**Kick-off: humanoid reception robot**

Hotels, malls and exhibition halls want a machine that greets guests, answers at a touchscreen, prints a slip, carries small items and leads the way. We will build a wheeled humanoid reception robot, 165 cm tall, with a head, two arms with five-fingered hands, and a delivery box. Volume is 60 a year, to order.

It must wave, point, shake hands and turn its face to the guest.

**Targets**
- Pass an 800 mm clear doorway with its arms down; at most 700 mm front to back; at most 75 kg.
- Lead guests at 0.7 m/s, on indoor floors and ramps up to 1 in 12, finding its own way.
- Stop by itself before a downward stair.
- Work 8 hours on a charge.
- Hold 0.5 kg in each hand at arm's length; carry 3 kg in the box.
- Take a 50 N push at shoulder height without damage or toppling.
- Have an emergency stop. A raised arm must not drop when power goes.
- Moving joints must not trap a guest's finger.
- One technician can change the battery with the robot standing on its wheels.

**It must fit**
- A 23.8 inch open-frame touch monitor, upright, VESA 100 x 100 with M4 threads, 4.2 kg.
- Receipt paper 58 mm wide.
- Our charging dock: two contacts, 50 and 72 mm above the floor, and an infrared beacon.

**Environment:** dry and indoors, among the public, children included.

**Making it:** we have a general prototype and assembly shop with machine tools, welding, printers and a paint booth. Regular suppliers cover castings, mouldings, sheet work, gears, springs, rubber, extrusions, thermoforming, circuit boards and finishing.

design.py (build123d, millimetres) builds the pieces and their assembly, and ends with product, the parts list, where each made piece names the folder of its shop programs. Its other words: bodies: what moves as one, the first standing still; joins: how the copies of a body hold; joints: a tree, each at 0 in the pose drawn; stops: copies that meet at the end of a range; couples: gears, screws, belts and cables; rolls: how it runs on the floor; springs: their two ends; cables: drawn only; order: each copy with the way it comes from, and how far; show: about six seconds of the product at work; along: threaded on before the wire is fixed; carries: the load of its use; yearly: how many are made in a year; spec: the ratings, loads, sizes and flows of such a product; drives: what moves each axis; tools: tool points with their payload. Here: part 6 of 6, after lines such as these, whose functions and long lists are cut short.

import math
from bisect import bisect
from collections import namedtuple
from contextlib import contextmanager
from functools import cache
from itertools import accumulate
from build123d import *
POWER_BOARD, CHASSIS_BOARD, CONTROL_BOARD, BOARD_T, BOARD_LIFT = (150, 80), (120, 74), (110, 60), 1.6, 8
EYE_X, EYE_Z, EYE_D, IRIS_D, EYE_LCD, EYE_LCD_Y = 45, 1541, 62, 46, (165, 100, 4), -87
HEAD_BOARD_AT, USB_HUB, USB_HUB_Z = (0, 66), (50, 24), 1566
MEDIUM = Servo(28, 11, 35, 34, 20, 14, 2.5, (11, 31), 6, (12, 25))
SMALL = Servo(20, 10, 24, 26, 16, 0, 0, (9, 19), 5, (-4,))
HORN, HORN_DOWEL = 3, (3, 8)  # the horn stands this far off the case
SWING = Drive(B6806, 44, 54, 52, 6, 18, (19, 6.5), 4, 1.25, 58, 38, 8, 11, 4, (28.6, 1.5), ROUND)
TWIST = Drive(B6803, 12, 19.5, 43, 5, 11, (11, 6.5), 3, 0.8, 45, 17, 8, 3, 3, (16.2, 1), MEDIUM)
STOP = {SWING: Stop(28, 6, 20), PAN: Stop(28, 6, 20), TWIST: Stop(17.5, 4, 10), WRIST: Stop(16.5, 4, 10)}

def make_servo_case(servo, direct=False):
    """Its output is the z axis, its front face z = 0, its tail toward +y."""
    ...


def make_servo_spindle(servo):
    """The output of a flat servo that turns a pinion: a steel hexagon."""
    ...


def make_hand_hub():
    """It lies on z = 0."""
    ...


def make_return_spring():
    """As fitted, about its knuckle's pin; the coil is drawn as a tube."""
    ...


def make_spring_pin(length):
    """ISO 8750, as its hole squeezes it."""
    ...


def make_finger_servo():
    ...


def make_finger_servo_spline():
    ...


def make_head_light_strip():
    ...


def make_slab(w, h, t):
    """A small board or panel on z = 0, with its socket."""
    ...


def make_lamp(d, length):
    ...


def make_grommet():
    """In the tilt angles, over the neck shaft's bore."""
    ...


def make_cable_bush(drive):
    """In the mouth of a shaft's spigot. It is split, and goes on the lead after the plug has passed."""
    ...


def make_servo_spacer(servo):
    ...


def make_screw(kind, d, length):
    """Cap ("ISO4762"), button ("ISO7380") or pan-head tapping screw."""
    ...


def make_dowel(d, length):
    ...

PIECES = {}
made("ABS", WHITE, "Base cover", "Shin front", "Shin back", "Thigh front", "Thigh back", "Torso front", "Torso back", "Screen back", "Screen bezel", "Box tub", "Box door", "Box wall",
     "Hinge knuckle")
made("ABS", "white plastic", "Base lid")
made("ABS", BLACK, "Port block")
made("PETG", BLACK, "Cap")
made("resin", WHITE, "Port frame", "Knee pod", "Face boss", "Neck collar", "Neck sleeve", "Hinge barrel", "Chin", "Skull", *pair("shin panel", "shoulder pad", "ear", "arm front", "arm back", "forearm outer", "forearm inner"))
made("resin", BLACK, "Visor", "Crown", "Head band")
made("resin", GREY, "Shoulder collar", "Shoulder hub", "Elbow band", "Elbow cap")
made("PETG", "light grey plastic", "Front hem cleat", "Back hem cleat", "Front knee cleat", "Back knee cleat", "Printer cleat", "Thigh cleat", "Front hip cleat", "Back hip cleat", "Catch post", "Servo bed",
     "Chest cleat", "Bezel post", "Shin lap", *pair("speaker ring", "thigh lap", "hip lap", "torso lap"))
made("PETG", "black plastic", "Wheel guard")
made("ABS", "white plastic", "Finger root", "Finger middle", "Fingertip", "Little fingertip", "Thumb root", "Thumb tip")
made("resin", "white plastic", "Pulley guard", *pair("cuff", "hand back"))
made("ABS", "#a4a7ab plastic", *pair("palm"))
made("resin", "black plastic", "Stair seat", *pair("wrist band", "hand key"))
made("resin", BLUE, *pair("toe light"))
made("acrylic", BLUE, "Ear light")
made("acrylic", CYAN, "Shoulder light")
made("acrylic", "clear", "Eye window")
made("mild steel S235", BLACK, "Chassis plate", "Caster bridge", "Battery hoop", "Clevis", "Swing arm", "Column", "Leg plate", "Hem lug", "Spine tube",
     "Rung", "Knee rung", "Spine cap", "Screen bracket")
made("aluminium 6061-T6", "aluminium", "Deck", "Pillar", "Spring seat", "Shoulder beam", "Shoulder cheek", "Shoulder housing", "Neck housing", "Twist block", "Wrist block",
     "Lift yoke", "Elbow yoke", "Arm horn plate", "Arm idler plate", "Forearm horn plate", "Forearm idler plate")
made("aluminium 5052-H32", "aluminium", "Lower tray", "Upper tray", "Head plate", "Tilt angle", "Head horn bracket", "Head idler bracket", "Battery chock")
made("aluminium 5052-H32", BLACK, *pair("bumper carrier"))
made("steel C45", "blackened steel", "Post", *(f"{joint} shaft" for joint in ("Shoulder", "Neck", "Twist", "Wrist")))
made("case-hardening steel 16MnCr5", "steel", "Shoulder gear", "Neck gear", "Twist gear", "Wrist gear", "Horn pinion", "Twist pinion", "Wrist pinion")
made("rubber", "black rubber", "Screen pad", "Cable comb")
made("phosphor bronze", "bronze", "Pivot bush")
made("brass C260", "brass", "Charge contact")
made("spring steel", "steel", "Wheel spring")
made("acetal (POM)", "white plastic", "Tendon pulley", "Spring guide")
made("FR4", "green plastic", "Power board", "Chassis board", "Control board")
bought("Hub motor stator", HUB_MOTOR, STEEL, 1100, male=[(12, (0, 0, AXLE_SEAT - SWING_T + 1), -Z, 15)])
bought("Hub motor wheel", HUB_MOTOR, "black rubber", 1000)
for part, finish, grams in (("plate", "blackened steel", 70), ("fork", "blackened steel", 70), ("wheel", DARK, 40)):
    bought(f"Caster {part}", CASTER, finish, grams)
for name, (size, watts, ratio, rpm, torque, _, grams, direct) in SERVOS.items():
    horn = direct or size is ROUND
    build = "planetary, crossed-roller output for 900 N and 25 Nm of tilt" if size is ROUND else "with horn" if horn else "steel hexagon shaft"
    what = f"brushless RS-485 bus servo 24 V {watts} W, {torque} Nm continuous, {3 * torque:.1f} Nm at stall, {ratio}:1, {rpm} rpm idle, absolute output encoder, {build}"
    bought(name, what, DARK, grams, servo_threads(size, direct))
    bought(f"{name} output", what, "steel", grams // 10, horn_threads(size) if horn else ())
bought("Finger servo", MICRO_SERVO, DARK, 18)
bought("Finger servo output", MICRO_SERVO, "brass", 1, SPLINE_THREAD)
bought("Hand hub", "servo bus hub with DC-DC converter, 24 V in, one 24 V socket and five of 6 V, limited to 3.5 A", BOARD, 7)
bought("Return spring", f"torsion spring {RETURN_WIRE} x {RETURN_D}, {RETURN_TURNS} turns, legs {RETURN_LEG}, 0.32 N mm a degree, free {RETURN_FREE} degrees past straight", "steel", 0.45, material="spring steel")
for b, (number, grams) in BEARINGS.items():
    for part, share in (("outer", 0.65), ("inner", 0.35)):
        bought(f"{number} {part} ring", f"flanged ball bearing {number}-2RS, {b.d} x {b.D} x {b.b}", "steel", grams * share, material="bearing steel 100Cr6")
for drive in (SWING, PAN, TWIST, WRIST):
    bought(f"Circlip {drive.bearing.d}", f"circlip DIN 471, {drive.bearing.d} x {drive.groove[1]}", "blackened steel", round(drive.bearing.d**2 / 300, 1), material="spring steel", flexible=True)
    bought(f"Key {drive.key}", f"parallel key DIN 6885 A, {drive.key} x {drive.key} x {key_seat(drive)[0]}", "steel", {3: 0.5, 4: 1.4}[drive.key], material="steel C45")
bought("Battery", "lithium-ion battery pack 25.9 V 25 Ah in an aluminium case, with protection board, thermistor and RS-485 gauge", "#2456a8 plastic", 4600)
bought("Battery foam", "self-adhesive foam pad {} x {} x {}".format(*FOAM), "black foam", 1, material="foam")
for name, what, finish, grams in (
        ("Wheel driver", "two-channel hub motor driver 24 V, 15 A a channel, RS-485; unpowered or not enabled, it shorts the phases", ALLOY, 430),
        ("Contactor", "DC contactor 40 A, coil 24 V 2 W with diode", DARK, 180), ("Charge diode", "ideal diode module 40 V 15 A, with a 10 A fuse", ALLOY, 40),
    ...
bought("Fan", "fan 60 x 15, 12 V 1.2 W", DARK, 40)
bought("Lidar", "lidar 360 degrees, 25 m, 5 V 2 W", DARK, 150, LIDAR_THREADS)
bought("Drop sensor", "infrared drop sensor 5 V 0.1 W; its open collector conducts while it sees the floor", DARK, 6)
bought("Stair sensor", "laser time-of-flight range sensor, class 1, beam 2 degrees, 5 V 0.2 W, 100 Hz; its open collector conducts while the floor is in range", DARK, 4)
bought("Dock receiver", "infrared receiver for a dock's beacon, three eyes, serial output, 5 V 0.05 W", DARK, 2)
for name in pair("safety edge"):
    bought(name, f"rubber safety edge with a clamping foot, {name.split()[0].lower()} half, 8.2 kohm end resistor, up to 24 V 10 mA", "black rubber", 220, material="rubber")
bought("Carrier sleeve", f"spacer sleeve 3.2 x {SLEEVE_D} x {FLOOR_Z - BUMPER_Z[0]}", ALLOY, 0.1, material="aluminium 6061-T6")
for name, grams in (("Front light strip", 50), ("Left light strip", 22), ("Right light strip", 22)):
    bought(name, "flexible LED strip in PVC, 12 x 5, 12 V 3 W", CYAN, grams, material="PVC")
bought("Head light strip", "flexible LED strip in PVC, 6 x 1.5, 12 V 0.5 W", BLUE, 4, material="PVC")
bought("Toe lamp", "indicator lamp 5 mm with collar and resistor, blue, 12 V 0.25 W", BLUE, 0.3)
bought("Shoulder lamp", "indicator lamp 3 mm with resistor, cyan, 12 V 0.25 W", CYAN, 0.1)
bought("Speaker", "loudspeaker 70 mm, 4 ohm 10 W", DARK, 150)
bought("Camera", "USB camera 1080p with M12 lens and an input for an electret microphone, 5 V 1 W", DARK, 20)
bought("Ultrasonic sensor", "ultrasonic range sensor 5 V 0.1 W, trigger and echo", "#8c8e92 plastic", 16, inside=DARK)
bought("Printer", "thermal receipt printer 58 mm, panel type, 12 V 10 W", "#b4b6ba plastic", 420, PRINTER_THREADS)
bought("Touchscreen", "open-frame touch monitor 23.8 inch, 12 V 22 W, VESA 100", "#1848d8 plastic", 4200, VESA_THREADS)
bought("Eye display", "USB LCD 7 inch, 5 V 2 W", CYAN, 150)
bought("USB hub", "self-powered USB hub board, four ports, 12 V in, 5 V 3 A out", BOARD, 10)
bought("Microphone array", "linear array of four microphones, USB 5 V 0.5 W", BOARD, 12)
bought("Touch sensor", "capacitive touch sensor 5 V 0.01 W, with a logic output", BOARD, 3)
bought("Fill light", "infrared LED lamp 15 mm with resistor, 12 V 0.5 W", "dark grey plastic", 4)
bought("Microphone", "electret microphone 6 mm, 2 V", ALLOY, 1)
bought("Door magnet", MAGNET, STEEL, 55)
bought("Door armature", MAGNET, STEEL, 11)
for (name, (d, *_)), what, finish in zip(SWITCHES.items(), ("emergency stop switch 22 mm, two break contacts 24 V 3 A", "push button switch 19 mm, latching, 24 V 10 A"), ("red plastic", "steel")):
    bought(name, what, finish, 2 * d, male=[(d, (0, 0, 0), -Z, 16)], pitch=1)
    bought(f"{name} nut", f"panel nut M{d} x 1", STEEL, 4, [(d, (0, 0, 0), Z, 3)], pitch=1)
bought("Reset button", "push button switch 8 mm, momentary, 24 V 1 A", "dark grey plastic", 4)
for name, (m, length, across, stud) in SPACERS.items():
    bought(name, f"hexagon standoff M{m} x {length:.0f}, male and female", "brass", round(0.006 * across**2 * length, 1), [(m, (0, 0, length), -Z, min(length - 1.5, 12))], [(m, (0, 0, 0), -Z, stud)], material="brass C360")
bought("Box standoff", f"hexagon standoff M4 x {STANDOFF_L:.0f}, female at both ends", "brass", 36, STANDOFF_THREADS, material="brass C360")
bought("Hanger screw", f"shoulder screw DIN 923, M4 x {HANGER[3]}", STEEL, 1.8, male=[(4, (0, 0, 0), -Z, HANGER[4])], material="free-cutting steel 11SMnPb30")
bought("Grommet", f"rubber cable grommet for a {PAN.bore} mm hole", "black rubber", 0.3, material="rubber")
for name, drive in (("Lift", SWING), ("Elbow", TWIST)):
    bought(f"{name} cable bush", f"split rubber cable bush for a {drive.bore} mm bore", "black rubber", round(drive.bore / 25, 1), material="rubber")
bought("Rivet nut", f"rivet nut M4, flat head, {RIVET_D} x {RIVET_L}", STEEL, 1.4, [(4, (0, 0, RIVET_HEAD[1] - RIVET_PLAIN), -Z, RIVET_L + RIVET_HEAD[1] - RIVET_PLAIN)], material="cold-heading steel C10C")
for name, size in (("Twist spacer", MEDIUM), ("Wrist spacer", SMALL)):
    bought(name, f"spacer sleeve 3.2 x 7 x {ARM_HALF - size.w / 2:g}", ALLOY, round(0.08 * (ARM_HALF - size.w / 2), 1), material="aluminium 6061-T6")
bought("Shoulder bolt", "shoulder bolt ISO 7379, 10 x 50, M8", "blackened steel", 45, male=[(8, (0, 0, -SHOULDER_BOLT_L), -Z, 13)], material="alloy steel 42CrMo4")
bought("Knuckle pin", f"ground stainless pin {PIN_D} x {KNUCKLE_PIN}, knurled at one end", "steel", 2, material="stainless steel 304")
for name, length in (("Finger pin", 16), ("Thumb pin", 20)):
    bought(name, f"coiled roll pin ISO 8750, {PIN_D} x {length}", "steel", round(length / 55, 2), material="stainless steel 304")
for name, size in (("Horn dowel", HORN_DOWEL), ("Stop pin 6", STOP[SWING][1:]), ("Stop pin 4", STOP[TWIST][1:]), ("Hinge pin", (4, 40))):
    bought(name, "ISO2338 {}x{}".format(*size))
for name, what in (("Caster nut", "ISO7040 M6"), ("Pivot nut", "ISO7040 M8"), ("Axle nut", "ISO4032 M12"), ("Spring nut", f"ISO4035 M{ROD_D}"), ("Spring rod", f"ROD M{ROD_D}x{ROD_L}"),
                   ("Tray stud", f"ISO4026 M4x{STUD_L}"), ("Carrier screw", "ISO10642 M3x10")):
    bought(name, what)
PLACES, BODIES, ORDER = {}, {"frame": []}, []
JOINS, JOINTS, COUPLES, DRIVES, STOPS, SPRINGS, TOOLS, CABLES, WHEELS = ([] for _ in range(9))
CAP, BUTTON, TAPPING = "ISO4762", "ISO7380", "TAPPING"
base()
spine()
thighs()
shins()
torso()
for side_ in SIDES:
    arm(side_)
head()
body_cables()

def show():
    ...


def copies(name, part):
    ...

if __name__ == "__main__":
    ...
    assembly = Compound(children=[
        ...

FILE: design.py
        *copies("Wrist spacer", make_servo_spacer(SMALL)),  # Wrist spacer
        *copies("Twist spacer", make_servo_spacer(MEDIUM)),  # Twist spacer
        *copies("Grommet", make_grommet()),  # Grommet
        *copies("Lift cable bush", make_cable_bush(SWING)),  # Lift cable bush
        *copies("Elbow cable bush", make_cable_bush(TWIST)),  # Elbow cable bush
        *copies("Stop pin 4", make_dowel(*STOP[TWIST][1:])),  # Stop pin 4
        *copies("Stop pin 6", make_dowel(*STOP[SWING][1:])),  # Stop pin 6
        *copies("Horn dowel", make_dowel(*HORN_DOWEL)),  # Horn dowel
        *copies("Return spring", make_return_spring()),  # Return spring
        *copies("Hand hub", make_hand_hub()),  # Hand hub
        *copies("Thumb pin", make_spring_pin(20)),  # Thumb pin
        *copies("Finger servo", make_finger_servo()),  # Finger servo
        *copies("Finger servo output", make_finger_servo_spline()),  # Finger servo output
        *copies("Wrist servo", make_servo_case(SMALL)),  # Wrist servo
        *copies("Wrist servo output", make_servo_spindle(SMALL)),  # Wrist servo output
        *copies("Microphone array", make_slab(112, 10, BOARD_T)),  # Microphone array
        *copies("Eye display", make_slab(*EYE_LCD)),  # Eye display
        *copies("USB hub", make_slab(*USB_HUB, BOARD_T)),  # USB hub
        *copies("Head light strip", make_head_light_strip()),  # Head light strip
        *copies("Fill light", make_lamp(15, 14)),  # Fill light
        *copies("Microphone", make_lamp(6, 5)),  # Microphone
        *copies("Touch sensor", make_slab(24, 24, BOARD_T)),  # Touch sensor
        *copies("Button screw M2.5x6", make_screw(BUTTON, 2.5, 6)),  # Button screw M2.5x6
        *copies("Button screw M3x6", make_screw(BUTTON, 3, 6)),  # Button screw M3x6
        *copies("Button screw M3x8", make_screw(BUTTON, 3, 8)),  # Button screw M3x8
        *copies("Button screw M3x10", make_screw(BUTTON, 3, 10)),  # Button screw M3x10
        *copies("Button screw M3x20", make_screw(BUTTON, 3, 20)),  # Button screw M3x20
        *copies("Button screw M3x25", make_screw(BUTTON, 3, 25)),  # Button screw M3x25
        *copies("Button screw M4x6", make_screw(BUTTON, 4, 6)),  # Button screw M4x6
        *copies("Button screw M4x12", make_screw(BUTTON, 4, 12)),  # Button screw M4x12
        *copies("Button screw M4x16", make_screw(BUTTON, 4, 16)),  # Button screw M4x16
        *copies("Button screw M6x16", make_screw(BUTTON, 6, 16)),  # Button screw M6x16
        *copies("Cap screw M2.5x8", make_screw(CAP, 2.5, 8)),  # Cap screw M2.5x8
        *copies("Cap screw M3x6", make_screw(CAP, 3, 6)),  # Cap screw M3x6
        *copies("Cap screw M3x8", make_screw(CAP, 3, 8)),  # Cap screw M3x8
        *copies("Cap screw M3x10", make_screw(CAP, 3, 10)),  # Cap screw M3x10
        *copies("Cap screw M3x12", make_screw(CAP, 3, 12)),  # Cap screw M3x12
        *copies("Cap screw M3x14", make_screw(CAP, 3, 14)),  # Cap screw M3x14
        *copies("Cap screw M3x16", make_screw(CAP, 3, 16)),  # Cap screw M3x16
        *copies("Cap screw M4x8", make_screw(CAP, 4, 8)),  # Cap screw M4x8
        *copies("Cap screw M4x12", make_screw(CAP, 4, 12)),  # Cap screw M4x12
        *copies("Cap screw M4x14", make_screw(CAP, 4, 14)),  # Cap screw M4x14
        *copies("Cap screw M4x16", make_screw(CAP, 4, 16)),  # Cap screw M4x16
        *copies("Cap screw M5x16", make_screw(CAP, 5, 16)),  # Cap screw M5x16
        *copies("Cap screw M5x20", make_screw(CAP, 5, 20)),  # Cap screw M5x20
        *copies("Cap screw M6x16", make_screw(CAP, 6, 16)),  # Cap screw M6x16
        *copies("Cap screw M8x20", make_screw(CAP, 8, 20)),  # Cap screw M8x20
        *copies("Tapping screw 2.2x9.5", make_screw(TAPPING, 2.2, 9.5)),  # Tapping screw 2.2x9.5
        *copies("Tapping screw 2.2x16", make_screw(TAPPING, 2.2, 16)),  # Tapping screw 2.2x16
        *copies("Tapping screw 2.9x9.5", make_screw(TAPPING, 2.9, 9.5)),  # Tapping screw 2.9x9.5
        *copies("Tapping screw 2.9x13", make_screw(TAPPING, 2.9, 13)),  # Tapping screw 2.9x13
        *copies("Tapping screw 2.9x16", make_screw(TAPPING, 2.9, 16)),  # Tapping screw 2.9x16
    ])

product = {
    "name": "Humanoid reception robot with touchscreen, 165 cm",
    "yearly": 60,
    "pieces": PIECES, "bodies": BODIES, "joins": JOINS, "joints": JOINTS, "couples": COUPLES, "stops": STOPS, "springs": SPRINGS,
    "drives": DRIVES, "tools": TOOLS, "cables": CABLES, "order": ORDER,
    "rolls": {"along": [0, -1, 0], "wheels": WHEELS},
    "carries": [{"on": ["Box tub-1"], "newtons": 30}],
    "show": show(),
    # The watts are a working day's mean: 55 for screens, computers, sensors and lights, 10 for servos and contactor, 5 for the wheels.
    "spec": {"size": [700, 630, 1650], "grams": 60000, "volts": 25.9, "watts": 70, "run_hours": 8, "mates": [["Screen bracket-1", "VESA 100"]]},
}
